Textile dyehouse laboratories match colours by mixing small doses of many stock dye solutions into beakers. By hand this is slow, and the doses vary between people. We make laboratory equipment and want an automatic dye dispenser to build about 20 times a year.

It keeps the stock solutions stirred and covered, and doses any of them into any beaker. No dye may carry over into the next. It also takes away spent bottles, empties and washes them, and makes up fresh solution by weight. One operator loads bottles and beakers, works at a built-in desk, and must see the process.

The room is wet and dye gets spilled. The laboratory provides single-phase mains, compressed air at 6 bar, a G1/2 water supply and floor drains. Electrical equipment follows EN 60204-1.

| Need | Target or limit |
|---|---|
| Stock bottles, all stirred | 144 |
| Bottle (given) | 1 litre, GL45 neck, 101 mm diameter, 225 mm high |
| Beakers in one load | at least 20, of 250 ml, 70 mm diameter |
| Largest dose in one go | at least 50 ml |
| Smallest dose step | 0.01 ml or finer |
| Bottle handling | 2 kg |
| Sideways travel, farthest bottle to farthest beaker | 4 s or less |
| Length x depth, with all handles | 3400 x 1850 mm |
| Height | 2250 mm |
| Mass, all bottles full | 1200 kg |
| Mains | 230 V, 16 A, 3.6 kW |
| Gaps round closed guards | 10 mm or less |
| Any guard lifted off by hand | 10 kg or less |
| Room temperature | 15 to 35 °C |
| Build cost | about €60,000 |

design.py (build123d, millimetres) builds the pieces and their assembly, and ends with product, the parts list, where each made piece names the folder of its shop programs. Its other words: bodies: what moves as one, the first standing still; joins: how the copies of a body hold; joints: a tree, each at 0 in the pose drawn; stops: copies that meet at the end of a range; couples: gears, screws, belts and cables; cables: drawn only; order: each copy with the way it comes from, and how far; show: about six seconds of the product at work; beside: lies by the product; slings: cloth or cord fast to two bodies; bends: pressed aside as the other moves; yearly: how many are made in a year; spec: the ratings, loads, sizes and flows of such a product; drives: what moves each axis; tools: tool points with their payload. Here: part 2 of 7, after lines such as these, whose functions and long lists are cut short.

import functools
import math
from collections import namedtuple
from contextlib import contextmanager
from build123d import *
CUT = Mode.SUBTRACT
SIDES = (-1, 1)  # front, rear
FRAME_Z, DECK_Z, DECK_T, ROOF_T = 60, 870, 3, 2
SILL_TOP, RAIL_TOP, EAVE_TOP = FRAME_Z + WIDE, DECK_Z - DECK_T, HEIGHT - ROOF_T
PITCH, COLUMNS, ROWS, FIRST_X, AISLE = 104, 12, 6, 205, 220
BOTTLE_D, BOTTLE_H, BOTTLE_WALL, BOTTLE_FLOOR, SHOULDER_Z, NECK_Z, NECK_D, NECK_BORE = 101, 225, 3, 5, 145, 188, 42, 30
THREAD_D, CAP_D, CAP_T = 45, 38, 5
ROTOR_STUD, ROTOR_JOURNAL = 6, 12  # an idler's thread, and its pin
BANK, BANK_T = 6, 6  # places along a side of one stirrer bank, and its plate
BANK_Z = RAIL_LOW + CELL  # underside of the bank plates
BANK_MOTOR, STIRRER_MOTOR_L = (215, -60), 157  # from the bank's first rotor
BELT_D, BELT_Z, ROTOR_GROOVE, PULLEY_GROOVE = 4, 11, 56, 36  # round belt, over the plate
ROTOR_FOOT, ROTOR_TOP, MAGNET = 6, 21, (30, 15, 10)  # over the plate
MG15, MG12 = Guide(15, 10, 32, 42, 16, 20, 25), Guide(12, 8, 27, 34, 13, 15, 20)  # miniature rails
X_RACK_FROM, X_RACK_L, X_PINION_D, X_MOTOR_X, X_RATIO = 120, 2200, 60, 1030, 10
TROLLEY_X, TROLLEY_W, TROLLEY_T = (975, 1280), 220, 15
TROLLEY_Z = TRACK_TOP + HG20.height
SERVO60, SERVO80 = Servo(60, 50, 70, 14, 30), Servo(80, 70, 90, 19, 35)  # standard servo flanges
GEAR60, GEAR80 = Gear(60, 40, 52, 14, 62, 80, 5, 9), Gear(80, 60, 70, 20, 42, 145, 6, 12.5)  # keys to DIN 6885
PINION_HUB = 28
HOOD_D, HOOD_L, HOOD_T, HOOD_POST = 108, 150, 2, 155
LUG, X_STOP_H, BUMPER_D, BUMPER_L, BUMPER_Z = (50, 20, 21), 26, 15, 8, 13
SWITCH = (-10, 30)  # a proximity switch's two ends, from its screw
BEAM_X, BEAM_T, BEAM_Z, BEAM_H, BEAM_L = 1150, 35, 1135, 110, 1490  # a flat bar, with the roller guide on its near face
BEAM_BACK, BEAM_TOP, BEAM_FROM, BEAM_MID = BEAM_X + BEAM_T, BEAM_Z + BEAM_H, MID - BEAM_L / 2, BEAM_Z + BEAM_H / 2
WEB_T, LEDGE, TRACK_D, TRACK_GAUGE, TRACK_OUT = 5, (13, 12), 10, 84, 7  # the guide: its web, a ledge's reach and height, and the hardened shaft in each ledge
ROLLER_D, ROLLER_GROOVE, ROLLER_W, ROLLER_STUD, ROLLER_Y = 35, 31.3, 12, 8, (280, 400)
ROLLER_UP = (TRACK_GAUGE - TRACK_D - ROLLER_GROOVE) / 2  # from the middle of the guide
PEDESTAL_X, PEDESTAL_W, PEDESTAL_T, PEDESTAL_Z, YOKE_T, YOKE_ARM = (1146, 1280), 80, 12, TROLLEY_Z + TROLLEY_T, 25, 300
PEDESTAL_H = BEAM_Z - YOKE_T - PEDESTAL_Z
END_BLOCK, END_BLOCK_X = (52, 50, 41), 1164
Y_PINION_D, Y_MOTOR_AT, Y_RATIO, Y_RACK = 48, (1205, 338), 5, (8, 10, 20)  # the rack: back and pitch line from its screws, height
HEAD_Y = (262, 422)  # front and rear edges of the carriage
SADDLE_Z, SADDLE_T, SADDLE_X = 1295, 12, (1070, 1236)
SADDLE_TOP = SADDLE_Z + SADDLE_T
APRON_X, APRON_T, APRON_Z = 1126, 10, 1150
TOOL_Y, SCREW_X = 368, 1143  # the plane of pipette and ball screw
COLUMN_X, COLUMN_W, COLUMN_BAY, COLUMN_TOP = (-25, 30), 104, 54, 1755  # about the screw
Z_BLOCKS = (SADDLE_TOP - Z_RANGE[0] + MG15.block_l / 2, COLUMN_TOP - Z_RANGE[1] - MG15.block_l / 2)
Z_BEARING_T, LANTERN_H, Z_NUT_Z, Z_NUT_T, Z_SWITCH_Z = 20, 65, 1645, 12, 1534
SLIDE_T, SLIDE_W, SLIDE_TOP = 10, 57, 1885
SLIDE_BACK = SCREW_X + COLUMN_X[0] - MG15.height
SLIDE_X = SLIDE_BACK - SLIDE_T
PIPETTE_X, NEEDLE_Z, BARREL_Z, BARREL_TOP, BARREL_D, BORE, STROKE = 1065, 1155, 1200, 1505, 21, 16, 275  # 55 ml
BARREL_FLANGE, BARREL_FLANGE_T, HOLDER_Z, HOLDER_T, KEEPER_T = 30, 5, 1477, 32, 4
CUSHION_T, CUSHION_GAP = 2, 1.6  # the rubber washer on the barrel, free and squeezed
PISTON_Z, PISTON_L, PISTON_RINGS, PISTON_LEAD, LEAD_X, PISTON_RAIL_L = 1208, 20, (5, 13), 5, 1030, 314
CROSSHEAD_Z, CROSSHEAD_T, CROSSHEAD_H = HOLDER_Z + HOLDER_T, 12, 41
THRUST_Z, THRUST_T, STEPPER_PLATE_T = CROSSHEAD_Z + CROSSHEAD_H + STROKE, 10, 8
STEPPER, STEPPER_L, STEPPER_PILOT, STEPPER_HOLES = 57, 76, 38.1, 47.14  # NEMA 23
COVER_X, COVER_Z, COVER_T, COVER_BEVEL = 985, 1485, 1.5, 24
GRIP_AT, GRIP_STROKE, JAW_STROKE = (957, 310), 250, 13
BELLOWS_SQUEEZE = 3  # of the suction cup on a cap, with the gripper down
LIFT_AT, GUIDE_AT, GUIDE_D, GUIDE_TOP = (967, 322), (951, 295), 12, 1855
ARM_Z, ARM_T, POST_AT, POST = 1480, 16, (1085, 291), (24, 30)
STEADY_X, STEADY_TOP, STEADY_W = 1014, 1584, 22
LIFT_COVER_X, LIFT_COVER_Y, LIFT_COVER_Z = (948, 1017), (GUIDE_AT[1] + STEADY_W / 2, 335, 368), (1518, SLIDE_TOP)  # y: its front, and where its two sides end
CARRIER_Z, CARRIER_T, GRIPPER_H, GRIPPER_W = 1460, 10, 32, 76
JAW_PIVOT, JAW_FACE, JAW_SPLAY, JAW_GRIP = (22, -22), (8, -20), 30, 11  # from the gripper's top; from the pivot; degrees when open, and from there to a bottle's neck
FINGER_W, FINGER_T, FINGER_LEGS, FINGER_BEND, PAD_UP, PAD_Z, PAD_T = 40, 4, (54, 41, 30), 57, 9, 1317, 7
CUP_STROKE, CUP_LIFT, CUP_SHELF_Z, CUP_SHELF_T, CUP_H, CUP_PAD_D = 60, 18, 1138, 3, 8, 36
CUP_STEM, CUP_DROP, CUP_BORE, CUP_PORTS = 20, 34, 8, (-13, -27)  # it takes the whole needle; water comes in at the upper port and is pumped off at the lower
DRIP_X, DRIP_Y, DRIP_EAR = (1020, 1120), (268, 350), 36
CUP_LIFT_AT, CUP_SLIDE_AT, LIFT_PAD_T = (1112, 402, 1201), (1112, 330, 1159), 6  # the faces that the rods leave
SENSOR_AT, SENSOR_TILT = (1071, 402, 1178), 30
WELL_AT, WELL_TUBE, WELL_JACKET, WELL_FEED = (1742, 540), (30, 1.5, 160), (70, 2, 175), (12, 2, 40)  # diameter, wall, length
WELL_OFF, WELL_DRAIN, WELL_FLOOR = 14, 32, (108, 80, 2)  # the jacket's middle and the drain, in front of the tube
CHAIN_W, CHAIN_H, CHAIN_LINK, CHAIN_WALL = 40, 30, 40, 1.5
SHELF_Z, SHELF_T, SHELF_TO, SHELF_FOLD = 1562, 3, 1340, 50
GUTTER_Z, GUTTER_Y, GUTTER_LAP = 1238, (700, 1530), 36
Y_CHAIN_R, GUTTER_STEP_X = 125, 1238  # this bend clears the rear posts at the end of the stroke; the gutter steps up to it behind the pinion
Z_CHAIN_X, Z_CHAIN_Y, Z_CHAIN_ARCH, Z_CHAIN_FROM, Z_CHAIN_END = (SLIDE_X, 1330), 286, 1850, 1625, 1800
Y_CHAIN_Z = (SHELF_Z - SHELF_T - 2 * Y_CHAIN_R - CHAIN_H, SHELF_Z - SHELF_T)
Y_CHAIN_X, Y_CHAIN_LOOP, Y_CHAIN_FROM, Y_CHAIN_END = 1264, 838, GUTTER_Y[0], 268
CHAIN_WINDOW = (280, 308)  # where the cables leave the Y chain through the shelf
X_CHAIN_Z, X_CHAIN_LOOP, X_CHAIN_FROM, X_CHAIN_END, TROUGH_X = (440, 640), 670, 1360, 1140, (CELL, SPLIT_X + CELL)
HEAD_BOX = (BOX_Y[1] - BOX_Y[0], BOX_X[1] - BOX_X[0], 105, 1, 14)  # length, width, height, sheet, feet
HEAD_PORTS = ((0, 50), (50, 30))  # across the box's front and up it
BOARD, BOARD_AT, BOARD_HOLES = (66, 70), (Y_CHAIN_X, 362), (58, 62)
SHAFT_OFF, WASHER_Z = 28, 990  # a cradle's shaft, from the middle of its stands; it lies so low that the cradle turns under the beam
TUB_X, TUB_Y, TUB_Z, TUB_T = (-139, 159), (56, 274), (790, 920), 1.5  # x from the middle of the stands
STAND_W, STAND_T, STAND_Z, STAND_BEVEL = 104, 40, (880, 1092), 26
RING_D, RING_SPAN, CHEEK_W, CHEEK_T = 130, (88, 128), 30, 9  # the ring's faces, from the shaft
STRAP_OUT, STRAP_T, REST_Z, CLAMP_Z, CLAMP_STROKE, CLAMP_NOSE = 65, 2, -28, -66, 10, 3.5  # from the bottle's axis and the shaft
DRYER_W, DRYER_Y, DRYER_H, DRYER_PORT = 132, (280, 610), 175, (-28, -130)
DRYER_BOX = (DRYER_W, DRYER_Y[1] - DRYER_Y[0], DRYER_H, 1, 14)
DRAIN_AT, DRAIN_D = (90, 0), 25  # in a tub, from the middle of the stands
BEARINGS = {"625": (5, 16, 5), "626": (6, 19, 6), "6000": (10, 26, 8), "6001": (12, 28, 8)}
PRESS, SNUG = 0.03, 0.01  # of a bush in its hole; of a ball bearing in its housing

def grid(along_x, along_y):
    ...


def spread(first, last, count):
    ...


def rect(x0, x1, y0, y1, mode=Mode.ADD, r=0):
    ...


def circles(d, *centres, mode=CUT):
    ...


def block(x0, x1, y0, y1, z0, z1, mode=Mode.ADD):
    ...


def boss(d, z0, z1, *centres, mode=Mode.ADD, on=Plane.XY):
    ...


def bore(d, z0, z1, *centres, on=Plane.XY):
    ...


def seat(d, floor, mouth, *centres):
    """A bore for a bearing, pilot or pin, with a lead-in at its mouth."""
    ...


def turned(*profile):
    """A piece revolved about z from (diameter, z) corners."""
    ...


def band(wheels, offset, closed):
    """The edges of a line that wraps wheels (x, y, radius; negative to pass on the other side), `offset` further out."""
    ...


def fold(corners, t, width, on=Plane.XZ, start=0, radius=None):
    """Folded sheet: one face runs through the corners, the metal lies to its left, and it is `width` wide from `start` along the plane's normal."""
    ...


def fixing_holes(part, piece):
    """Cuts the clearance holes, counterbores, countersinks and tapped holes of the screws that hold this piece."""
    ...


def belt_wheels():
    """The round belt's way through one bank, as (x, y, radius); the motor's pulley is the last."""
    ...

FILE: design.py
def make_stirrer_belt():  # its round section is drawn square
    with BuildPart() as part:
        with BuildSketch(Plane.XY.offset(-BELT_D / 2)):
            add(Face(Wire(band(belt_wheels(), BELT_D / 2, True)[0]), [Wire(band(belt_wheels(), -BELT_D / 2, True)[0])]))
        extrude(amount=BELT_D)
    return part.part


def make_bank_plate():
    reach = (BANK - 1) * PITCH
    with BuildPart() as part:
        with BuildSketch():
            rect(-44, reach + 44, -116, reach + 54, r=8)
            circles(50.2, BANK_MOTOR)  # IEC 56 B14 pilot
        extrude(amount=BANK_T)
        fixing_holes(part, "Bank plate")
    return part.part


def make_deck_pillar():
    with BuildPart() as part:
        with BuildSketch():
            RegularPolygon(4, 6, major_radius=False)
        extrude(amount=RAIL_TOP - BANK_Z - BANK_T)
        boss(5, -BANK_T, 0)  # M5
    return part.part


def make_rotor_stud():
    """It is screwed home by the socket in its head, before the magnet goes on."""
    with BuildPart() as part:
        add(turned((0, -BANK_T), (ROTOR_STUD, -BANK_T), (ROTOR_STUD, 0), (ROTOR_JOURNAL, 0), (ROTOR_JOURNAL, ROTOR_TOP - 2), (0, ROTOR_TOP - 2)))
        with BuildSketch(Plane.XY.offset(ROTOR_TOP - 2)):
            RegularPolygon(2.5, 6, major_radius=False)
        extrude(amount=-4, mode=CUT)
    return part.part


def make_rotor():
    """An idler for the round belt; the ball bearing that holds it on its stud is left out"""
    hole, rim, g = ROTOR_JOURNAL + 0.06, ROTOR_GROOVE + 6, BELT_D / 2 + 0.25
    return turned((hole, ROTOR_FOOT), (rim, ROTOR_FOOT), (rim, BELT_Z - g), (ROTOR_GROOVE, BELT_Z - g), (ROTOR_GROOVE, BELT_Z + g), (rim, BELT_Z + g), (rim, ROTOR_TOP), (hole, ROTOR_TOP))


def make_rotor_magnet():
    """Its poles lie at its ends, under those of the stir bar."""
    with BuildPart() as part:
        with BuildSketch():
            Rectangle(*MAGNET[:2])
        extrude(amount=MAGNET[2])
    return part.part


def make_motor_pulley():
    g, rim = BELT_D / 2 + 0.25, PULLEY_GROOVE + 6
    with BuildPart() as part:
        add(turned((9, 0), (rim, 0), (rim, BELT_Z - g), (PULLEY_GROOVE, BELT_Z - g), (PULLEY_GROOVE, BELT_Z + g), (rim, BELT_Z + g), (rim, BELT_Z + 5), (9, BELT_Z + 5)))
        fixing_holes(part, "Motor pulley")
    return part.part


def make_stirrer_motor():
    """IEC 56 B14, finned; the flange face is z = 0."""
    with BuildPart() as part:
        boss(50, 0, 2.5)
        boss(80, -22, 0)
        with BuildSketch(Plane.XY.offset(-22)):
            Circle(45)
            with PolarLocations(49, 24):
                Rectangle(12, 4)
        extrude(amount=22 - STIRRER_MOTOR_L)
        block(-78, -44, -34, 34, -100, -30)  # terminal box
        bore(9.1, -30, 3)
        bore(44.1, -100.05, -29.95)
        fixing_holes(part, "Stirrer motor")
    return part.part


def make_fan_cowl():
    with BuildPart() as part:
        boss(114, -STIRRER_MOTOR_L - 48, -STIRRER_MOTOR_L)
        fillet(part.edges().sort_by(Axis.Z)[0], 20)
        with PolarLocations(24, 8):
            bore(12, -STIRRER_MOTOR_L - 48, -STIRRER_MOTOR_L - 44)
    return part.part


def make_stirrer_motor_shaft():
    return turned((0, -100), (44, -100), (44, -30), (9, -30), (9, 21), (8, 21.5), (0, 21.5))


# ======================================================================== Bought drive parts

def rail(piece, guide, length):
    """Along x from 0, standing on z = 0, with a ball track in each flank. Holes that are plugged or unused are left out."""
    with BuildPart() as part:
        block(0, length, -guide.rail_w / 2, guide.rail_w / 2, 0, guide.rail_h)
        for s in SIDES:
            block(0, length, s * (guide.rail_w / 2 - 1.2), s * guide.rail_w, guide.rail_h - 5, guide.rail_h - 2.5, CUT)
        fixing_holes(part, piece)
    return part.part


def rail_block(piece, guide):
    half, flank, play = guide.block_l / 2, guide.rail_w / 2, 0.03
    with BuildPart() as part:
        block(6 - half, half - 6, -guide.block_w / 2, guide.block_w / 2, 4, guide.height)
        block(-half, half, 0.5 - guide.block_w / 2, guide.block_w / 2 - 0.5, 4, guide.height - 0.5)  # end caps and wipers
        block(-half, half, -flank - play, flank + play, 0, guide.rail_h + play, CUT)
        for s in SIDES:
            block(-half, half, s * (flank - 1.1), s * (flank + 1), guide.rail_h - 5 + play, guide.rail_h - 2.5 - play)
        fixing_holes(part, piece)
    return part.part


def servo(piece, size, length):
    """The flange face is z = 0; the shaft points to -z."""
    with BuildPart() as part:
        with BuildSketch():
            RectangleRounded(size.flange, size.flange, 3)
        extrude(amount=8)
        with BuildSketch(Plane.XY.offset(8)) as body:
            Rectangle(size.flange, size.flange)
            chamfer(body.vertices(), size.flange * 0.31)
        extrude(amount=length - 8)
        boss(size.pilot, -3, 0)
        block(-9, 9, size.flange / 2, size.flange / 2 + 8, length - 44, length - 8)  # power and encoder sockets
        bore(size.shaft + 0.1, -3, 14)
        bore(size.flange / 2 + 0.1, 13.95, 60.05)
        fixing_holes(part, piece)
    return part.part


def servo_rotor(size):
    return turned((0, -size.reach), (size.shaft - 1, -size.reach), (size.shaft, 0.5 - size.reach), (size.shaft, 14), (size.flange / 2, 14), (size.flange / 2, 60), (0, 60))


def gear_case(piece, gear, motor):
    """The output face is z = 0; the motor sits on top."""
    with BuildPart() as part:
        boss(gear.pilot, -3, 0)
        boss(gear.d, 0, gear.length - 25)
        with BuildSketch(Plane.XY.offset(gear.length - 25)):
            RectangleRounded(motor.flange, motor.flange, 3)
        extrude(amount=25)
        bore(motor.pilot + 0.04, gear.length - 4, gear.length)
        bore(motor.shaft + 12.1, 30, gear.length)
        bore(gear.d - 23.9, 13.95, 30)
        bore(gear.shaft + 0.1, -3, 14)
        fixing_holes(part, piece)
    return part.part


def gear_input(gear, motor):
    hub, top = motor.shaft + 12, gear.length - 6
    return turned((0, 30.05), (hub, 30.05), (hub, top), (motor.shaft, top), (motor.shaft, gear.length - motor.reach - 1), (0, gear.length - motor.reach - 1))


def gear_output(gear):
    with BuildPart() as part:
        add(turned((0, -gear.reach), (gear.shaft - 1, -gear.reach), (gear.shaft, 0.5 - gear.reach), (gear.shaft, 14), (gear.d - 24, 14), (gear.d - 24, 29.95), (0, 29.95)))
        block(-gear.key / 2, gear.key / 2, 0, gear.key_top, 3 - gear.reach, PINION_HUB + 1 - gear.reach)
    return part.part


def pinion(piece, d, gear, face):
    """Drawn at its pitch circle; a set screw in the hub bears on the key."""
    hole, hub = gear.shaft + 0.02, gear.shaft + 20
    with BuildPart() as part:
        add(turned((hole, 0), (d - 2, 0), (d, 1), (d, face - 1), (d - 2, face), (hub, face), (hub, PINION_HUB), (hole, PINION_HUB)))
        block(-gear.key / 2 - 0.01, gear.key / 2 + 0.01, 0, gear.key_top + 0.3, 0, PINION_HUB, CUT)
        fixing_holes(part, piece)
    return part.part


def make_bumper():
    return turned((0, -6), (4, -6), (4, 0), (BUMPER_D, 0), (BUMPER_D, BUMPER_L - 1), (BUMPER_D - 2, BUMPER_L), (0, BUMPER_L))  # M4


def rack(piece, length, back, front, height):
    """Along x from 0, with its screws on y = 0; `back` and `front` are its flanks toward -y and +y."""
    with BuildPart() as part:
        block(0, length, -back, front, 0, height)
        fixing_holes(part, piece)
    return part.part


def bearing_ring(name, outer):
    d, outside, width = BEARINGS[name]
    race = d + (outside - d) * 0.32
    low, high = (race + 0.06, outside) if outer else (d, race)
    return turned((low, 0), (high, 0), (high, width), (low, width))


def coupling(d, length, low_bore, high_bore):
    half = length / 2
    return turned((low_bore, 0), (d, 0), (d, half - 2), (d - 2, half - 2), (d - 2, half + 2), (d, half + 2), (d, length), (high_bore, length), (high_bore, half), (low_bore, half))


def make_proximity_switch():
    with BuildPart() as part:
        block(*SWITCH, -6, 6, 0, 8)
        fixing_holes(part, "Proximity switch")
    return part.part


def energy_chain(piece, gap, first_leg, second_leg):
    """A U whose bend is centred on the origin and bulges to +y; the legs, `gap` apart outside, run to -y. Its links are drawn as one piece."""
    r, h = gap / 2, CHAIN_W / 2
    with BuildPart() as part:
        for outer, inner, wall, mode in ((r, r - CHAIN_H, 0, Mode.ADD), (r - CHAIN_WALL, r - CHAIN_H + CHAIN_WALL, CHAIN_WALL, CUT)):
            with BuildSketch(Plane.XY.offset(wall - h)):
                Circle(outer)
                Circle(inner, mode=CUT)
                rect(-r, r, -r, 0, CUT)
                rect(-outer, -inner, -first_leg, 0)
                rect(inner, outer, -second_leg, 0)
            extrude(amount=CHAIN_W - 2 * wall, mode=mode)
        links = round(math.pi * (r - CHAIN_H / 2) / CHAIN_LINK)
        places = [Rot(0, 0, 180 * (k + 0.5) / links) * Pos(r - CHAIN_H / 2, 0) for k in range(links)]
        places += [Pos(s * (r - CHAIN_H / 2), -CHAIN_LINK * (k + 0.5)) for s, leg in zip(SIDES, (first_leg, second_leg)) for k in range(int(leg / CHAIN_LINK) - 1)]
        with Locations(*places):  # the gaps between the links, which leave a hinge in each side wall
            Box(CHAIN_H + 2, CHAIN_LINK / 2, CHAIN_W - 2 * CHAIN_WALL, mode=CUT)
            with GridLocations(CHAIN_H, 0, 2, 1):
                Box(CHAIN_H * 0.7, 6, CHAIN_W, mode=CUT)
        for s, leg in zip(SIDES, (first_leg, second_leg)):  # the end links are open on the inside, for a key
            block(s * (r - CHAIN_H), s * (r - CHAIN_H + CHAIN_WALL), -leg, 50 - leg, CHAIN_WALL - h, h - CHAIN_WALL, CUT)
        fixing_holes(part, piece)
    return part.part


# ======================================================================== Bridge

def make_trolley():
    """Its origin is on the X motor's axis."""
    x0, x1 = (x - X_MOTOR_X for x in TROLLEY_X)
    with BuildPart() as part:
        with BuildSketch():
            rect(x0, x1, -TROLLEY_W / 2, TROLLEY_W / 2, r=10)
            rect(PEDESTAL_X[0] + 45 - X_MOTOR_X, PEDESTAL_X[1] - 45 - X_MOTOR_X, -20, 20, CUT, 9)  # cable way
            circles(GEAR80.shaft + 24, (0, 0))
        extrude(amount=TROLLEY_T)
        seat(GEAR80.pilot + 0.04, TROLLEY_T - 4, TROLLEY_T)
        fixing_holes(part, "Trolley")
    return part.part


def make_motor_hood():
    with BuildPart() as part:
        with BuildSketch():
            Circle(HOOD_D / 2)
            Circle(HOOD_D / 2 - HOOD_T, mode=CUT)
        extrude(amount=HOOD_L)
        bore(22, HOOD_D / 2 - 6, HOOD_D / 2, (0, HOOD_L - 40), on=Plane.YZ)  # the motor's cables
    return part.part


def make_hood_lid():
    with BuildPart() as part:
        with BuildSketch():
            Circle(HOOD_D / 2)
        extrude(amount=HOOD_T)
        fixing_holes(part, "Hood lid")
    return part.part


def make_hood_post():
    with BuildPart() as part:
        with BuildSketch():
            RegularPolygon(5, 6, major_radius=False)
        extrude(amount=HOOD_POST)
        boss(6, -16, 0)  # M6
        fixing_holes(part, "Hood post")
    return part.part


def make_pedestal_side():
    half = (PEDESTAL_X[1] - PEDESTAL_X[0]) / 2
    with BuildPart() as part:
        with BuildSketch():
            rect(-half, half, 0, PEDESTAL_H)
        extrude(amount=PEDESTAL_T)
        fixing_holes(part, "Pedestal side")
    return part.part


def make_pedestal_web():
    half = PEDESTAL_W / 2 - PEDESTAL_T
    with BuildPart() as part:
        with BuildSketch():
            rect(-half, half, 0, PEDESTAL_H)
            circles(24, (0, PEDESTAL_H - 90))  # cable way
        extrude(amount=PEDESTAL_T)
        fixing_holes(part, "Pedestal web")
    return part.part


def make_yoke():
    """Tops the pedestal and carries the beam; its origin is under the beam's face."""
    x0, x1 = (x - BEAM_X for x in PEDESTAL_X)
    with BuildPart() as part:
        with BuildSketch() as plan:
            rect(x0, BEAM_T + 4, -YOKE_ARM / 2, YOKE_ARM / 2)
            rect(x0, x1, -PEDESTAL_W / 2, YOKE_ARM / 2)
            fillet(plan.vertices().sort_by_distance((BEAM_T + 4, -PEDESTAL_W / 2))[0], 20)
            rect(x1 - 52, x1 - 16, -20, 20, CUT, 9)  # cable way
        extrude(amount=YOKE_T)
        fixing_holes(part, "Yoke")
    return part.part


def make_beam():
    """Along z; its origin is on the guide's face, at the lower edge."""
    with BuildPart() as part:
        with BuildSketch():
            rect(WEB_T, BEAM_T, 0, BEAM_H)
        extrude(amount=BEAM_L)
        fixing_holes(part, "Beam")
    return part.part


def make_y_guide():
    """A ledge along each edge holds a hardened shaft; the rollers run between them."""
    with BuildPart() as part:
        with BuildSketch():
            rect(0, WEB_T, 0, BEAM_H)
            for s in SIDES:
                rect(-LEDGE[0], 0, BEAM_H / 2 * (1 + s), BEAM_H / 2 * (1 + s) - s * LEDGE[1])
                circles(TRACK_D, (-TRACK_OUT, (BEAM_H + s * TRACK_GAUGE) / 2), mode=Mode.ADD)
        extrude(amount=BEAM_L)
        fixing_holes(part, "Y guide")
    return part.part


def make_y_roller():
    """Its middle plane is z = 0; the balls inside are left out."""
    with BuildPart() as part:
        with BuildSketch(Plane.XZ):
            rect(8.03, ROLLER_D / 2, -ROLLER_W / 2, ROLLER_W / 2)
            rect(8, 10.03, -2.03, 2.03, CUT)
            circles(TRACK_D + 0.04, ((ROLLER_GROOVE + TRACK_D) / 2, 0))
        revolve(axis=Axis.Z)
    return part.part


def make_y_roller_stud():
    """Its shoulder lies on the apron; the lower two are eccentric, and are turned to take up the play."""
    shoulder = BEAM_X - TRACK_OUT - APRON_X - APRON_T
    tip = shoulder + APRON_T + 5
    return turned((0, -ROLLER_W / 2), (16, -ROLLER_W / 2), (16, -2), (20, -2), (20, 2), (16, 2), (16, shoulder), (ROLLER_STUD, shoulder), (ROLLER_STUD, tip), (0, tip))


def make_roller_nut():
    return hexagon_nut(ROLLER_STUD, 13, 4)


def make_end_block():
    with BuildPart() as part:
        with BuildSketch():
            RectangleRounded(*END_BLOCK[:2], 5)
        extrude(amount=END_BLOCK[2])
        fixing_holes(part, "End block")
    return part.part


def stop_block(piece, height):
    with BuildPart() as part:
        with BuildSketch():
            RectangleRounded(*LUG[:2], 2)
        extrude(amount=height)
        fixing_holes(part, piece)
    return part.part


def make_stop_lug():
    return stop_block("Stop lug", LUG[2])


def make_x_stop():
    return stop_block("X stop", X_STOP_H)


def channel(piece, length, width, height, t=2):
    """An open channel along x from 0, on z = 0."""
    with BuildPart() as part:
        fold([(-width / 2, height), (-width / 2, 0), (width / 2, 0), (width / 2, height)], t, length, Plane.YZ)
        fixing_holes(part, piece)
    return part.part


def make_chain_gutter():
    """A stepped shelf along the back of the beam; its origin is on that back, under its lower floor."""
    step, out, rise = GUTTER_STEP_X - BEAM_BACK, Y_CHAIN_X + CHAIN_W / 2 + 6 - BEAM_BACK, Y_CHAIN_Z[0] - 2 - GUTTER_Z
    with BuildPart() as part:
        fold([(2, -GUTTER_LAP), (2, 0), (step, 0), (step, rise), (out, rise), (out, rise + 14)], 2, GUTTER_Y[1] - GUTTER_Y[0], start=GUTTER_Y[0] - GUTTER_Y[1])
        fixing_holes(part, "Chain gutter")
    return part.part


def make_chain_trough():
    return channel("Chain trough", TROUGH_X[1] - TROUGH_X[0], CHAIN_W + 9, 24)


def make_chain_hanger():
    height = TROLLEY_Z - X_CHAIN_Z[1]
    with BuildPart() as part:
        fold([(-40, 0), (0, 0), (0, height), (-40, height)], 3, CHAIN_W, start=-CHAIN_W / 2)
        fixing_holes(part, "Chain hanger")
    return part.part


# ======================================================================== Carriage and Z axis

def make_saddle():
    """Its origin is on the Z screw's axis."""
    (x0, x1), (y0, y1) = (x - SCREW_X for x in SADDLE_X), (y - TOOL_Y for y in HEAD_Y)
    motor, (_, outside, width) = (Y_MOTOR_AT[0] - SCREW_X, Y_MOTOR_AT[1] - TOOL_Y), BEARINGS["6000"]
    with BuildPart() as part:
        with BuildSketch() as plan:
            rect(x0, x1, y0, y1)
            rect(x0, SLIDE_BACK + 2 - SCREW_X, -COLUMN_W / 2 - 8, y1, CUT)  # the slide passes
            fillet(plan.vertices(), 6)
            circles(outside - 4, (0, 0))
            circles(GEAR60.shaft + 12, motor)
            circles(10, (motor[0] - 3, motor[1] - 46))  # the lead of the Y switches
        extrude(amount=SADDLE_T)
        seat(GEAR60.pilot + 0.04, SADDLE_T - 4, SADDLE_T, motor)
        seat(outside - SNUG, SADDLE_T - width, SADDLE_T)
        fixing_holes(part, "Saddle")
    return part.part


def make_apron():
    """Carries the head on four rollers."""
    middle, half = sum(HEAD_Y) / 2, (HEAD_Y[1] - HEAD_Y[0]) / 2
    with BuildPart() as part:
        with BuildSketch():
            rect(-half, half, 0, SADDLE_Z - APRON_Z)
        extrude(amount=APRON_T)
        seat(ROLLER_STUD + 0.05, 0, APRON_T, *[(y - middle, BEAM_MID + s * ROLLER_UP - APRON_Z) for y in ROLLER_Y for s in SIDES])
        fixing_holes(part, "Apron")
    return part.part


def make_column():
    """A channel: the ball screw runs in its bay, and its two flanks carry the rails."""
    x0, x1 = COLUMN_X
    with BuildPart() as part:
        with BuildSketch():
            rect(x0, x1, -COLUMN_W / 2, COLUMN_W / 2)
            rect(x0, x1 - 6, -COLUMN_BAY / 2, COLUMN_BAY / 2, CUT)
        extrude(amount=COLUMN_TOP - SADDLE_TOP)
        fixing_holes(part, "Column")
    return part.part


def make_bearing_block():
    _, outside, width = BEARINGS["6001"]
    with BuildPart() as part:
        with BuildSketch():
            rect(SLIDE_BACK + 4 - SCREW_X, COLUMN_X[1], -COLUMN_W / 2, COLUMN_W / 2, r=2)
            circles(outside - 4, (0, 0))
        extrude(amount=Z_BEARING_T)
        seat(outside, Z_BEARING_T - 2 * width, Z_BEARING_T)
        fixing_holes(part, "Bearing block")
    return part.part


def make_lantern():
    """Carries the Z motor, houses the coupling and shuts the bearings in."""
    with BuildPart() as part:
        with BuildSketch():
            RectangleRounded(SERVO60.flange, COLUMN_W, 2)
            circles(BEARINGS["6001"][1] - 4, (0, 0))
        extrude(amount=LANTERN_H)
        bore(40, 8, LANTERN_H)
        seat(SERVO60.pilot + 0.04, LANTERN_H - 4, LANTERN_H)
        bore(10, 15, SERVO60.flange / 2, (0, 20), (0, 46), on=Plane.YZ)  # a key reaches the coupling's screws
        fixing_holes(part, "Lantern")
    return part.part


def make_z_ball_screw():
    """16 x 10; z = 0 is the shoulder on the lower bearing."""
    top = COLUMN_TOP + Z_BEARING_T - 2 * BEARINGS["6001"][2] - SADDLE_TOP
    return turned((0, -9), (9, -9), (10, -8.5), (10, 0.5), (14, 0.5), (16, 2), (16, top), (12, top), (12, top + 26), (10, top + 26), (10, top + 46), (0, top + 46))


def make_z_ball_nut():
    with BuildPart() as part:
        with BuildSketch():
            Circle(24)
            Rectangle(40, 48, mode=Mode.INTERSECT)
        extrude(amount=10)
        boss(28, -47, 0)
        bore(16.06, -47, 10)
        fixing_holes(part, "Z ball nut")
    return part.part


def make_z_lock_nut():
    return turned((12, 0), (17, 0), (17, 1), (21, 1), (21, 8), (12, 8))  # M12 x 1


def make_nut_bracket():
    with BuildPart() as part:
        with BuildSketch():
            rect(SLIDE_BACK - SCREW_X, 21, 1.5 - COLUMN_BAY / 2, COLUMN_BAY / 2 - 1.5, r=2)
        extrude(amount=Z_NUT_T)
        seat(28.1, 0, Z_NUT_T)
        fixing_holes(part, "Nut bracket")
    return part.part


def make_slide_plate():
    with BuildPart() as part:
        with BuildSketch() as face:
            rect(-SLIDE_W / 2, SLIDE_W / 2, 0, SLIDE_TOP - HOLDER_Z)
            rect(-COLUMN_W / 2 - 6, COLUMN_W / 2 + 6, Z_BLOCKS[0] - 24 - HOLDER_Z, Z_CHAIN_END + 44 - HOLDER_Z)
            fillet([v for v in face.vertices() if 0 < v.Y < SLIDE_TOP - HOLDER_Z], 7)
        extrude(amount=SLIDE_T)
        fixing_holes(part, "Slide plate")
    return part.part


def make_chain_shelf():
    """Its origin is on the column's back, level with the shelf's top."""
    length, (y0, y1) = SHELF_TO - SCREW_X - COLUMN_X[1], (y - TOOL_Y for y in HEAD_Y)
    with BuildPart() as part:
        fold([(y1, 0), (y0, 0), (y0, -SHELF_FOLD)], SHELF_T, length - 6, Plane.YZ, 6)
        fold([(length, 0), (0, 0), (0, -SHELF_FOLD)], SHELF_T, COLUMN_W - 4, start=2 - COLUMN_W / 2)
        with BuildSketch(), Locations((Y_CHAIN_X - SCREW_X - COLUMN_X[1], sum(CHAIN_WINDOW) / 2 - TOOL_Y)):  # the cables rise from the chain's strain relief, clear of these edges
            RectangleRounded(CHAIN_W + 4, CHAIN_WINDOW[1] - CHAIN_WINDOW[0] + 2, 3)
        extrude(amount=-SHELF_T, mode=CUT)
        fixing_holes(part, "Chain shelf")
    return part.part


def make_chain_post():
    with BuildPart() as part:
        fold([(-36, 0), (0, 0), (0, Z_CHAIN_FROM + 36 - SHELF_Z)], 3, CHAIN_W, start=-CHAIN_W / 2)
        fixing_holes(part, "Chain post")
    return part.part


def make_chain_arm():
    """From the slide forward to the end of the Z chain."""
    with BuildPart() as part:
        with BuildSketch():
            rect(-CHAIN_W / 2, TOOL_Y - SLIDE_W / 2 - 5 - Z_CHAIN_Y, 0, 36, r=3)
        extrude(amount=3)
        fixing_holes(part, "Chain arm")
    return part.part

def open_box(piece, length, width, height, t, feet, deep=False):
    """An upturned tray about the origin, standing on z = 0; its two ends along x have feet turned outward. A `deep` one has its +x end welded on."""
    l, w, relief = length / 2, width / 2, 2 * t + 0.5
    with BuildPart() as part:
        end = [(l - t, height)] if deep else [(l + feet, t), (l, t), (l, height)]
        fold([*end, (-l, height), (-l, t), (-l - feet, t)], t, width - 2 * relief, start=relief - w)
        fold([(w, 0), (w, height), (-w, height), (-w, 0)], t, length - 2 * relief, Plane.YZ, relief - l)
        fixing_holes(part, piece)
    return part.part


def box_end(piece, length, width, height, t, feet):
    l, w, relief = length / 2, width / 2, 2 * t + 0.5
    with BuildPart() as part:
        fold([(l + feet, t), (l, t), (l, height)], t, width - 2 * relief, start=relief - w)
        fixing_holes(part, piece)
    return part.part


def make_head_box_end():
    return box_end("Head box end", *HEAD_BOX)


def make_head_box():
    length = HEAD_BOX[0]
    with BuildPart() as part:
        add(open_box("Head box", *HEAD_BOX, deep=True))
        bore(30, -length / 2, 2 - length / 2, *HEAD_PORTS, on=Plane.YZ)  # cables and hoses
    return part.part


def make_head_board():
    with BuildPart() as part:
        with BuildSketch():
            Rectangle(*BOARD)
            circles(3.2, *grid(*BOARD_HOLES))
        extrude(amount=1.6)
    return part.part


def make_board_spacer():
    with BuildPart() as part:
        with BuildSketch():
            RegularPolygon(2.75, 6, major_radius=False)
            circles(3, (0, 0))
        extrude(amount=15)
    return part.part


def valve_terminal(piece):
    with BuildPart() as part:
        block(-26, 26, -18, 18, 0, 14)
        for x in spread(-20, 20, 5):
            block(x - 4.5, x + 4.5, -16, 16, 14, 48)
        fixing_holes(part, piece)
    return part.part


def make_head_valves():
    return valve_terminal("Head valves")


def make_station_valves():
    return valve_terminal("Station valves")


# ======================================================================== Pipette

def slide_shelf(x0, lead=True):
    """Plan of a plate that stands out from the slide, about the pipette's axis; `lead`: with a hole for the piston switch's lead."""
    rect(x0 - PIPETTE_X, SLIDE_X - PIPETTE_X, -SLIDE_W / 2, SLIDE_W / 2, r=1)
    if lead:
        circles(6, (7, 21))


def make_barrel_holder():
    """The barrel goes in from below, so that it can be changed by two screws."""
    lead, (_, outside, width), mouth = (LEAD_X - PIPETTE_X, 0), BEARINGS["625"], BARREL_TOP - HOLDER_Z
    with BuildPart() as part:
        with BuildSketch():
            slide_shelf(LEAD_X - 18, False)
            circles(BORE + 2, (0, 0))
            circles(outside - 3, lead)
        extrude(amount=HOLDER_T)
        seat(BARREL_FLANGE + 2, mouth + CUSHION_GAP, 0)
        seat(outside - SNUG, mouth - width, HOLDER_T, lead)
        fixing_holes(part, "Barrel holder")
    return part.part


def make_barrel_sleeve():  # pads the glass
    low, top, outside = HOLDER_Z - BARREL_TOP, -BARREL_FLANGE_T, BARREL_FLANGE + 1.9
    return turned((BARREL_D + 0.2, low), (outside, low), (outside, top - 0.5), (outside - 1, top), (BARREL_D + 0.2, top))


def make_barrel_cushion():  # it fills its seat
    return turned((BORE + 2, 0), (BARREL_FLANGE + 2, 0), (BARREL_FLANGE + 2, CUSHION_T), (BORE + 2, CUSHION_T))


def make_barrel_keeper():
    with BuildPart() as part:
        with BuildSketch():
            RectangleRounded(44, SLIDE_W - 1, 5)
            circles(BARREL_D + 2, (0, 0))
        extrude(amount=KEEPER_T)
        fixing_holes(part, "Barrel keeper")
    return part.part


def make_barrel():
    """Calibrated glass, with a ground socket for the needle; z = 0 is its top."""
    low, floor = BARREL_Z - BARREL_TOP, PISTON_Z - BARREL_TOP - 0.5
    return turned((BORE + 1, 0), (BARREL_FLANGE, 0), (BARREL_FLANGE, -BARREL_FLANGE_T), (BARREL_D, -BARREL_FLANGE_T), (BARREL_D, low + 4), (BARREL_D - 1, low),
                  (6, low), (6, floor), (BORE, floor), (BORE, -1))


def make_needle():  # its Luer cone and the barrel's socket are drawn parallel
    tip = NEEDLE_Z - BARREL_Z
    return turned((1.2, tip), (2, tip + 1), (2, -6), (18, -4), (20, 0), (6, 0), (6, 7), (1.2, 7))


def make_piston():
    d, groove = BORE - 0.2, BORE - 3.4
    rings = [c for z in PISTON_RINGS for c in ((d, z - 1.3), (groove, z - 1.3), (groove, z + 1.3), (d, z + 1.3))]
    return turned((0, 0), (d - 1, 0), (d, 0.5), *rings, (d, PISTON_L), (5, PISTON_L), (5, PISTON_L - 13.5), (4.2, PISTON_L - 13.5), (4.2, PISTON_L - 16), (0, PISTON_L - 16))  # M5


def make_piston_ring():
    with BuildPart() as part:
        Torus(BORE / 2 - 0.7, 1)  # 12 x 2, stretched into its groove; the bore squeezes it by 15 per cent
    return part.part


def make_piston_rod():
    length = CROSSHEAD_Z - PISTON_Z - PISTON_L
    with BuildPart() as part:
        add(turned((0, -12), (4, -12), (5, -11.5), (5, -2), (3.8, -2), (3.8, 0), (10, 0), (10, length), (0, length)))  # M5
        fixing_holes(part, "Piston rod")
    return part.part


def make_crosshead():
    back = SLIDE_X - MG12.height - PIPETTE_X
    with BuildPart() as part:
        with BuildSketch():
            rect(LEAD_X - PIPETTE_X - 16, back, -15, 15)
        extrude(amount=CROSSHEAD_T)
        seat(14.1, 0, CROSSHEAD_T, (LEAD_X - PIPETTE_X, 0))
        block(back - 7, back, -15, 15, CROSSHEAD_T, CROSSHEAD_H)
        fixing_holes(part, "Crosshead")
    return part.part


def make_piston_screw():
    """8 x 5; z = 0 is the top of the lower bearing."""
    top = THRUST_Z + THRUST_T - BEARINGS["626"][2] - BARREL_TOP
    return turned((0, -6), (5, -6), (5, 0.5), (8, 0.5), (8, top), (6, top), (6, top + 14), (5, top + 14), (5, top + 27), (0, top + 27))


def make_piston_nut():
    with BuildPart() as part:
        boss(27, 0, 4)
        boss(14, -11, 0)
        bore(8.06, -11, 4)
        fixing_holes(part, "Piston nut")
    return part.part


def make_thrust_plate():
    lead, (_, outside, width) = (LEAD_X - PIPETTE_X, 0), BEARINGS["626"]
    with BuildPart() as part:
        with BuildSketch():
            slide_shelf(LEAD_X - 20)
            circles(outside - 3, lead)
        extrude(amount=THRUST_T)
        seat(outside, THRUST_T - width, THRUST_T, lead)
        fixing_holes(part, "Thrust plate")
    return part.part


def make_bearing_keeper():
    with BuildPart() as part:
        with BuildSketch():
            RectangleRounded(26, 46, 5)
            circles(BEARINGS["626"][1] - 3, (0, 0))
        extrude(amount=2)
        fixing_holes(part, "Bearing keeper")
    return part.part


def make_piston_lock_nut():
    return turned((6, 0), (10, 0), (10, 6), (6, 6))  # M6 x 0.75


def make_stepper_plate():
    with BuildPart() as part:
        with BuildSketch():
            slide_shelf(LEAD_X - 30)
        extrude(amount=STEPPER_PLATE_T)
        seat(STEPPER_PILOT + 0.1, 0, STEPPER_PLATE_T, (LEAD_X - PIPETTE_X, 0))
        fixing_holes(part, "Stepper plate")
    return part.part


def make_stepper():
    with BuildPart() as part:
        with BuildSketch():
            RectangleRounded(STEPPER, STEPPER, 4)
        extrude(amount=STEPPER_L)
        for x, y in grid(STEPPER, STEPPER):
            block(x - 10, x + 10, y - 10, y + 10, 5, STEPPER_L, CUT)
        boss(STEPPER_PILOT, -1.6, 0)
        bore(6.45, -1.6, 12)
        bore(26.1, 11.95, 60.05)
        fixing_holes(part, "Stepper")
    return part.part


def make_stepper_rotor():
    return turned((0, -26), (6.35, -26), (6.35, 12), (26, 12), (26, 60), (0, 60))


def pipette_cover(piece, rear):
    """Its origin is on the pipette's axis, level with its lower edge."""
    x0, x1, half, height = COVER_X - PIPETTE_X, SLIDE_X - PIPETTE_X - 0.5, SLIDE_W / 2 + COVER_T, SLIDE_TOP - COVER_Z
    with BuildPart() as part:
        if rear:
            block(x0 + COVER_T + 0.3, x1, half - COVER_T, half, 0, height)
        else:
            fold([(x0, half), (x0, -half), (x1, -half)], COVER_T, height, Plane.XY)
        with BuildSketch(Plane.XZ):
            Polygon((x0, height), (x0, height - COVER_BEVEL), (x0 + 4, height - COVER_BEVEL), (x0 + 4 + COVER_BEVEL, height), align=None)
        extrude(amount=half, both=True, mode=CUT)
        fixing_holes(part, piece)
    return part.part


def make_black_cover():
    return pipette_cover("Black cover", False)


def make_cover_side():
    return pipette_cover("Cover side", True)


# ======================================================================== Gripper

def from_grip(point):
    return point[0] - GRIP_AT[0], point[1] - GRIP_AT[1]


def make_gripper_post():
    with BuildPart() as part:
        with BuildSketch():
            Rectangle(*POST)
        extrude(amount=ARM_Z - SADDLE_TOP)
        fixing_holes(part, "Gripper post")
    return part.part


def make_gripper_arm():
    x, y = from_grip(POST_AT)
    with BuildPart() as part:
        with BuildSketch() as plan:
            rect(-22, x + POST[0] / 2, -34, y + POST[1] / 2)
            rect(-22, 30, -34, 25)
            fillet(plan.vertices(), 6)
            circles(16, from_grip(LIFT_AT))  # M16 x 1.5, the nose of an ISO 6432 cylinder
        extrude(amount=ARM_T)
        seat(GUIDE_D + 2, 0, ARM_T, from_grip(GUIDE_AT))
        fixing_holes(part, "Gripper arm")
    return part.part


def make_rod_steady():
    reach, height = GUIDE_AT[0] - STEADY_X, STEADY_TOP - ARM_Z - ARM_T
    with BuildPart() as part:
        with BuildSketch() as face:
            rect(-STEADY_W / 2, STEADY_W / 2, 0, height)
            rect(reach - 13, 0, height - 24, height)
            fillet([v for v in face.vertices() if v.Y > 0 and v.X > reach], 7)
        extrude(amount=STEADY_W)
        bore(GUIDE_D + 2, -height, 24 - height, (reach, STEADY_W / 2), on=Plane.XZ)
        fixing_holes(part, "Rod steady")
    return part.part


def make_guide_bush():
    return turned((GUIDE_D + 0.06, 0), (GUIDE_D + 2 + PRESS, 0), (GUIDE_D + 2 + PRESS, 12), (GUIDE_D + 0.06, 12))


def make_guide_rod():
    with BuildPart() as part:
        boss(GUIDE_D, 0, GUIDE_TOP - CARRIER_Z - CARRIER_T)
        fixing_holes(part, "Guide rod")
    return part.part


def make_lift_cylinder():
    """ISO 6432, bore 16; z = 0 is the shoulder of its nose."""
    top = GRIP_STROKE + 60
    return turned((6.1, -17), (16, -17), (16, 0), (20, 0), (20, 22), (17.3, 22), (17.3, top - 4), (20, top - 4), (20, top + 18), (0, top + 18), (0, top - 10), (16, top - 10),
                  (16, top - 20 - GRIP_STROKE), (6.1, top - 20 - GRIP_STROKE))


def make_lift_rod():
    top, tip = GRIP_STROKE + 50, CARRIER_Z + 1 - ARM_Z - ARM_T
    return turned((0, tip), (6, tip), (6, top - 10), (15.9, top - 10), (15.9, top), (0, top))


def make_lift_cover():
    """Shuts the lift's cylinder in; its origin is on the gripper's axis, level with its lower edge."""
    (x0, x1), (front, short, long) = (x - GRIP_AT[0] for x in LIFT_COVER_X), (y - GRIP_AT[1] for y in LIFT_COVER_Y)
    height = LIFT_COVER_Z[1] - LIFT_COVER_Z[0]
    with BuildPart() as part:
        fold([(x0, long), (x0, front), (x1, front), (x1, short)], COVER_T, height, Plane.XY)
        with BuildSketch(Plane.XZ):
            Polygon((x0, height), (x0, height - COVER_BEVEL), (x0 + 4, height - COVER_BEVEL), (x0 + 4 + COVER_BEVEL, height), align=None)
        extrude(amount=long, both=True, mode=CUT)
        fixing_holes(part, "Lift cover")
    return part.part


def make_gripper_carrier():
    with BuildPart() as part:
        with BuildSketch():
            rect(-20, 20, -42, 42, r=5)
            circles(6, from_grip(LIFT_AT))  # M6
        extrude(amount=CARRIER_T)
        fixing_holes(part, "Gripper carrier")
    return part.part


def make_gripper():
    """Its top is z = 0; each jaw swings on a pin in a slot underneath."""
    y, z = JAW_PIVOT
    with BuildPart() as part:
        block(-18, 18, -GRIPPER_W / 2, GRIPPER_W / 2, -GRIPPER_H, 0)
        for s in SIDES:
            block(-7.05, 7.05, s * (y - 10), s * GRIPPER_W / 2, -GRIPPER_H, z + 9, CUT)
            boss(6, -8, 8, (s * y, z), on=Plane.YZ)
        bore(5, -GRIPPER_H, 9 - GRIPPER_H)  # M5 vacuum port
        fixing_holes(part, "Gripper")
    return part.part


def make_gripper_jaw():
    """Its origin is on its pivot."""
    face, top = JAW_FACE
    with BuildPart() as part:
        boss(14, -7, 7, on=Plane.YZ)
        block(-7, 7, -4, 5, top, 0)
        block(-15, 15, -4, face, top - 15, top + 1)
        bore(6.06, -7, 7, on=Plane.YZ)
        fixing_holes(part, "Gripper jaw")
    return part.part


def finger_corners():
    """A finger's inner face as (y, z): out along the jaw, in toward the neck, then plumb when it grips."""
    corners = [(0, 0)]
    for leg, angle in zip(FINGER_LEGS, (0, FINGER_BEND, JAW_SPLAY - JAW_GRIP)):
        corners.append((corners[-1][0] - leg * math.sin(math.radians(angle)), corners[-1][1] - leg * math.cos(math.radians(angle))))
    return corners


FINGER_TIP = Pos(0, *finger_corners()[-1]) * Rot(JAW_GRIP - JAW_SPLAY, 0, 0)


def make_finger():
    """Hangs from z = 0 with its inner face on y = 0."""
    with BuildPart() as part:
        fold(finger_corners(), FINGER_T, FINGER_W, Plane.YZ, -FINGER_W / 2, 5)
        with BuildSketch(Plane.XZ):
            rect(-11, 11, -28, -16, r=3)
            rect(-11, 11, -42, -33, r=3)
        extrude(amount=FINGER_T, both=True, mode=CUT)
        with BuildSketch(Plane(FINGER_TIP * Plane.XZ.location)):  # two prongs
            rect(-8, 8, -5, 14, r=3)
        extrude(amount=FINGER_T + 1, both=True, mode=CUT)
        fixing_holes(part, "Finger")
    return part.part


def make_finger_pad():
    """Its vee closes under the bead of the neck."""
    with BuildPart() as part:
        with BuildSketch():
            Polygon((-20, 0), (-20, -PAD_T - 5), (-16, -PAD_T - 5), (0, -PAD_T + 2), (16, -PAD_T - 5), (20, -PAD_T - 5), (20, 0), align=None)
            fillet(vertices().sort_by_distance((0, -PAD_T))[0], 8)
        extrude(amount=5, both=True)
        fixing_holes(part, "Finger pad")
    return part.part


def make_suction_cup():
    low = DECK_Z + BOTTLE_H + CAP_T - BELLOWS_SQUEEZE + GRIP_STROKE - CARRIER_Z + GRIPPER_H
    return turned((2, 7), (5, 7), (5, 0), (10, 0), (10, low + 16), (18, low + 12), (12, low + 8), (26, low), (23, low), (2, low + 7))


# ======================================================================== Drip tray, rinse cup and wash well

def slide_case(piece, length, stroke):
    """Three-rod air slide; the rods leave the face z = 0 toward -z."""
    with BuildPart() as part:
        block(-8, 8, -16, 16, 0, length)
        bore(4.1, 0, length, (0, -11), (0, 11))
        bore(4.1, 0, 4)
        bore(10.1, 4, 10 + stroke)
        block(-8, -6, 4, 7, 0, length - 20, CUT)  # groove for the reed switches
        fixing_holes(part, piece)
    return part.part


def slide_rods(piece, stroke):
    """Drawn run out."""
    with BuildPart() as part:
        block(-8, 8, -16, 16, -stroke - 8, -stroke - 0.5)
        boss(4, -stroke - 1, 14, (0, -11), (0, 11))
        boss(4, -stroke - 1, 4)
        boss(10, 4, 10)
        fixing_holes(part, piece)
    return part.part


def make_cup_lift_case():
    return slide_case("Cup lift case", 56, CUP_LIFT)


def make_cup_lift_rods():
    return slide_rods("Cup lift rods", CUP_LIFT)


def make_cup_slide_case():
    return slide_case("Cup slide case", 90, CUP_STROKE)


def make_cup_slide_rods():
    return slide_rods("Cup slide rods", CUP_STROKE)


def make_lift_pad():
    """Stands the cup lift off the rollers' nuts."""
    with BuildPart() as part:
        with BuildSketch():
            RectangleRounded(32, 28, 3)
        extrude(amount=LIFT_PAD_T)
        fixing_holes(part, "Lift pad")
    return part.part


def make_drip_tray():
    """A flat plate with an ear for the slide; its origin is on the cup's axis, on top of the plate."""
    (x0, x1), (y0, y1) = (x - PIPETTE_X for x in DRIP_X), (y - TOOL_Y + CUP_STROKE for y in DRIP_Y)
    face = CUP_SLIDE_AT[1] - 8 - TOOL_Y - CUP_SHELF_T
    with BuildPart() as part:
        fold([(face, CUP_SLIDE_AT[2] + 8 - CUP_SHELF_Z), (face, -CUP_SHELF_T), (y1, -CUP_SHELF_T)], CUP_SHELF_T, DRIP_EAR, Plane.YZ, x1 - DRIP_EAR)
        with BuildSketch() as plate:
            rect(x0, x1 - DRIP_EAR, y0, y1)
            fillet(plate.vertices().group_by(Axis.X)[0], 8)
            circles(CUP_STEM + 0.2, (0, 0))
        extrude(amount=-CUP_SHELF_T)
        fixing_holes(part, "Drip tray")
    return part.part


def make_rinse_cup():
    floor = 3 - CUP_DROP
    with BuildPart() as part:
        add(turned((0, -CUP_DROP), (CUP_STEM - 1, -CUP_DROP), (CUP_STEM, 0.5 - CUP_DROP), (CUP_STEM, 0), (26, 0), (32, CUP_H - 3), (32, CUP_H), (CUP_BORE, CUP_H), (CUP_BORE, floor), (0, floor)))
        fixing_holes(part, "Rinse cup")
    return part.part


def make_rod_nut():
    return hexagon_nut(6, 10, 3)


def make_cup_pad():
    """The cup lift presses it against the needle's hub, and so shuts the cup."""
    with BuildPart() as part:
        with BuildSketch():
            Circle(CUP_PAD_D / 2)
            circles(CUP_BORE + 2, (0, 0))
        extrude(amount=3)
    return part.part


def tube(d, wall, length):
    with BuildPart() as part:
        with BuildSketch():
            Circle(d / 2)
            Circle(d / 2 - wall, mode=CUT)
        extrude(amount=length)
    return part.part


def make_well_floor():
    """Its origin is under the tube."""
    with BuildPart() as part:
        with BuildSketch():
            with Locations((0, -WELL_OFF)):
                RectangleRounded(*WELL_FLOOR[:2], 10)
            circles(WELL_FEED[0] - 2 * WELL_FEED[1], (0, 0))
            circles(DRAIN_D - 2 * TUB_T, (0, -WELL_DRAIN))
        extrude(amount=WELL_FLOOR[2])
        fixing_holes(part, "Well floor")
    return part.part


def make_well_tube():
    """The pipette dips into it as deep as into a bottle; fresh water rises round the barrel and runs over into the jacket."""
    return tube(*WELL_TUBE)


def make_well_jacket():
    return tube(*WELL_JACKET)


def make_well_feed():
    return tube(*WELL_FEED)


def make_sensor_bracket():
    """Its origin is on the sensor's back, at the sensor's middle."""
    reach, rear = APRON_X + APRON_T - SENSOR_AT[0], HEAD_Y[1] + 2 - SENSOR_AT[1]
    with BuildPart() as part:
        fold([(reach, rear), (0, rear), (0, -14)], 2, 30, Plane.XY, -15)
        fixing_holes(part, "Sensor bracket")
    return part.part


def make_needle_sensor():
    with BuildPart() as part:
        with BuildSketch():
            RectangleRounded(30, 20, 2)
        extrude(amount=11)
        boss(9, 15, 24, (0, 5.5), on=Plane.YZ)  # M8 angle plug
        fixing_holes(part, "Needle sensor")
    return part.part


# ======================================================================== Washers

def make_tub():
    """Floor, front and rear wall; its origin is under the middle of the stands."""
    half, height = (TUB_Y[1] - TUB_Y[0]) / 2, TUB_Z[1] - TUB_Z[0]
    with BuildPart() as part:
        fold([(-half, height), (-half, 0), (half, 0), (half, height)], TUB_T, TUB_X[1] - TUB_X[0], Plane.YZ, TUB_X[0])
        bore(12.2, 0, TUB_T, (SHAFT_OFF, 0))
        bore(DRAIN_D - 3, 0, TUB_T, DRAIN_AT)
        fixing_holes(part, "Tub")
    return part.part


def make_tub_end():
    half = (TUB_Y[1] - TUB_Y[0]) / 2 - TUB_T
    with BuildPart() as part:
        with BuildSketch() as face:
            rect(-half, half, TUB_T, TUB_Z[1] - TUB_Z[0])
            fillet(face.vertices().group_by(Axis.Y)[0], TUB_T)
        extrude(amount=TUB_T)
    return part.part


def make_drain_stub():
    return tube(DRAIN_D, TUB_T, 40)


def make_washer_jet():
    return turned((6, -22), (10, -22), (12, -21), (12, -9), (9.8, -9), (9.8, -6), (12, -6), (12, TUB_T), (16, TUB_T), (16, 36), (8, 44), (4, 44), (4, 24.4), (6, 24))  # M12 x 1.5


def make_jet_tee():
    """The jet's stem ends at z = 0; water comes from below and hot air from +y."""
    with BuildPart() as part:
        boss(20, -44, 13)
        boss(16, -28, 0, (0, -14), on=Plane.XZ)
        bore(12, -1.5, 13)  # M12 x 1.5
        bore(8, -44, 0)
        bore(6, -28, 0, (0, -14), on=Plane.XZ)
    return part.part


def stand(piece, hand):
    """Its origin is on the shaft, on the face toward the cradle."""
    low, top, (_, outside, width) = STAND_Z[0] - WASHER_Z, STAND_Z[1] - WASHER_Z, BEARINGS["6001"]
    with BuildPart() as part:
        with BuildSketch():
            rect(hand * SHAFT_OFF - STAND_W / 2, hand * SHAFT_OFF + STAND_W / 2, low, top, r=2)
            circles(outside - 4, (0, 0))
        extrude(amount=STAND_T)
        seat(outside - SNUG, width, 0)
        block(-STAND_W, STAND_W, top - STAND_BEVEL, top, STAND_T - STAND_BEVEL, STAND_T, CUT)
        fixing_holes(part, piece)
    return part.part


def make_washer_stand():
    return stand("Washer stand", -1)


def make_motor_stand():
    return stand("Motor stand", 1)


def make_washer_fascia():
    top = STAND_Z[1] - DECK_Z
    with BuildPart() as part:
        fold([(0, 2), (0, top - STAND_BEVEL), (STAND_BEVEL, top), (STAND_T + TUB_T, top)], 1.5, STAND_W + 2, Plane.YZ, -STAND_W / 2 - 1)
        fixing_holes(part, "Washer fascia")
    return part.part


def make_stand_cap():
    with BuildPart() as part:
        with BuildSketch():
            rect(-STAND_W / 2 - 3, STAND_W / 2 + 3, -15, 7, r=3)
        extrude(amount=2)
        fixing_holes(part, "Stand cap")
    return part.part


def make_cradle_cheek():
    with BuildPart() as part:
        with BuildSketch():
            rect(-CHEEK_W / 2, CHEEK_W / 2, -RING_SPAN[0], 15)
            fillet(vertices().group_by(Axis.Y)[-1], 8)
        extrude(amount=CHEEK_T)
        seat(12, 0, CHEEK_T)
        fixing_holes(part, "Cradle cheek")
    return part.part


def make_cradle_ring():
    """The bottle stands in it at the level of the deck."""
    height, floor, well = RING_SPAN[1] - RING_SPAN[0], RING_SPAN[1] - WASHER_Z + DECK_Z, BOTTLE_D + 4
    with BuildPart() as part:
        add(turned((86, 0), (RING_D - 4, 0), (RING_D, 2), (RING_D, height), (well + 4, height), (well, height - 4), (well, floor), (86, floor)))
        fixing_holes(part, "Cradle ring")
    return part.part


def make_cradle_pin():
    journal = BEARINGS["6001"][0] + SNUG / 2
    return turned((0, -9), (11.2, -9), (journal, -8.6), (journal, 0), (16, 0), (16, 5.5), (11.98, 5.5), (11.98, 13.5), (11, 14), (0, 14))


def make_cradle_strap():
    half = BOTTLE_D / 2 + 2.5 + CHEEK_T + STRAP_T
    with BuildPart() as part:
        fold([(14, half), (-STRAP_OUT, half), (-STRAP_OUT, -half), (14, -half)], STRAP_T, 34, Plane.XY, -17)
        bore(10, -STRAP_OUT, STRAP_T - STRAP_OUT, on=Plane.YZ)
        fixing_holes(part, "Cradle strap")
    return part.part


def make_clamp_cylinder():
    with BuildPart() as part:
        with BuildSketch():
            RectangleRounded(29, 29, 4)
        extrude(amount=CLAMP_STROKE + 18.5)
        bore(8.1, 0, 6)
        bore(16.1, 6, 12 + CLAMP_STROKE)
        fixing_holes(part, "Clamp cylinder")
    return part.part


def make_clamp_rod():
    with BuildPart() as part:
        add(turned((0, -CLAMP_NOSE), (8, -CLAMP_NOSE), (8, 6 + CLAMP_STROKE), (16, 6 + CLAMP_STROKE), (16, 12 + CLAMP_STROKE), (0, 12 + CLAMP_STROKE)))
        fixing_holes(part, "Clamp rod")
    return part.part


def make_rest_pad():
    return turned((0, 0), (20, 0), (17, 5), (0, 5))


def make_bar_magnet():
    return turned((0, 0), (20, 0), (20, 5), (0, 5))


def make_washer_motor():
    with BuildPart() as part:
        boss(52, 0, 70)
        boss(48, 70, 150)
        boss(23.9, -3, 0)
        bore(12.1, -3, 10)
        bore(30.1, 9.95, 30.05)
        fixing_holes(part, "Washer motor")
    return part.part


def make_washer_motor_shaft():
    with BuildPart() as part:
        add(turned((0, -54), (11, -54), (11.98, -53.5), (11.98, -42), (12, -41), (12, 10), (30, 10), (30, 30), (0, 30)))
        block(5.5, 7, -6, 6, -54, -42, CUT)  # the flat for the cheek's set screw
    return part.part


def make_dryer_end():
    return box_end("Dryer end", *DRYER_BOX)


def make_dryer_cover():
    depth = DRYER_BOX[1]
    with BuildPart() as part:
        add(open_box("Dryer cover", *DRYER_BOX, deep=True))
        bore(54, depth / 2 - 2, depth / 2, (SHAFT_OFF, WASHER_Z - DECK_Z), on=Plane.XZ)
        block(SHAFT_OFF - 27, SHAFT_OFF + 27, -depth / 2, 2 - depth / 2, 0, WASHER_Z - DECK_Z, CUT)  # drops over the cradle's motor
        bore(30, DRYER_H - 1, DRYER_H, DRYER_PORT)  # the clamp's hoses
    return part.part


def make_air_heater():
    """Heats the compressed air that dries a bottle through the jet; its lagged tube lies along y."""
    with BuildPart() as part:
        block(-60, 60, -45, 45, 0, 4)
        boss(90, -35, 35, (0, 48), on=Plane.XZ)
        boss(14, -45, 0, (-22, 48), (22, 48), on=Plane.XZ)  # G1/4, in and out
        fixing_holes(part, "Air heater")
    return part.part
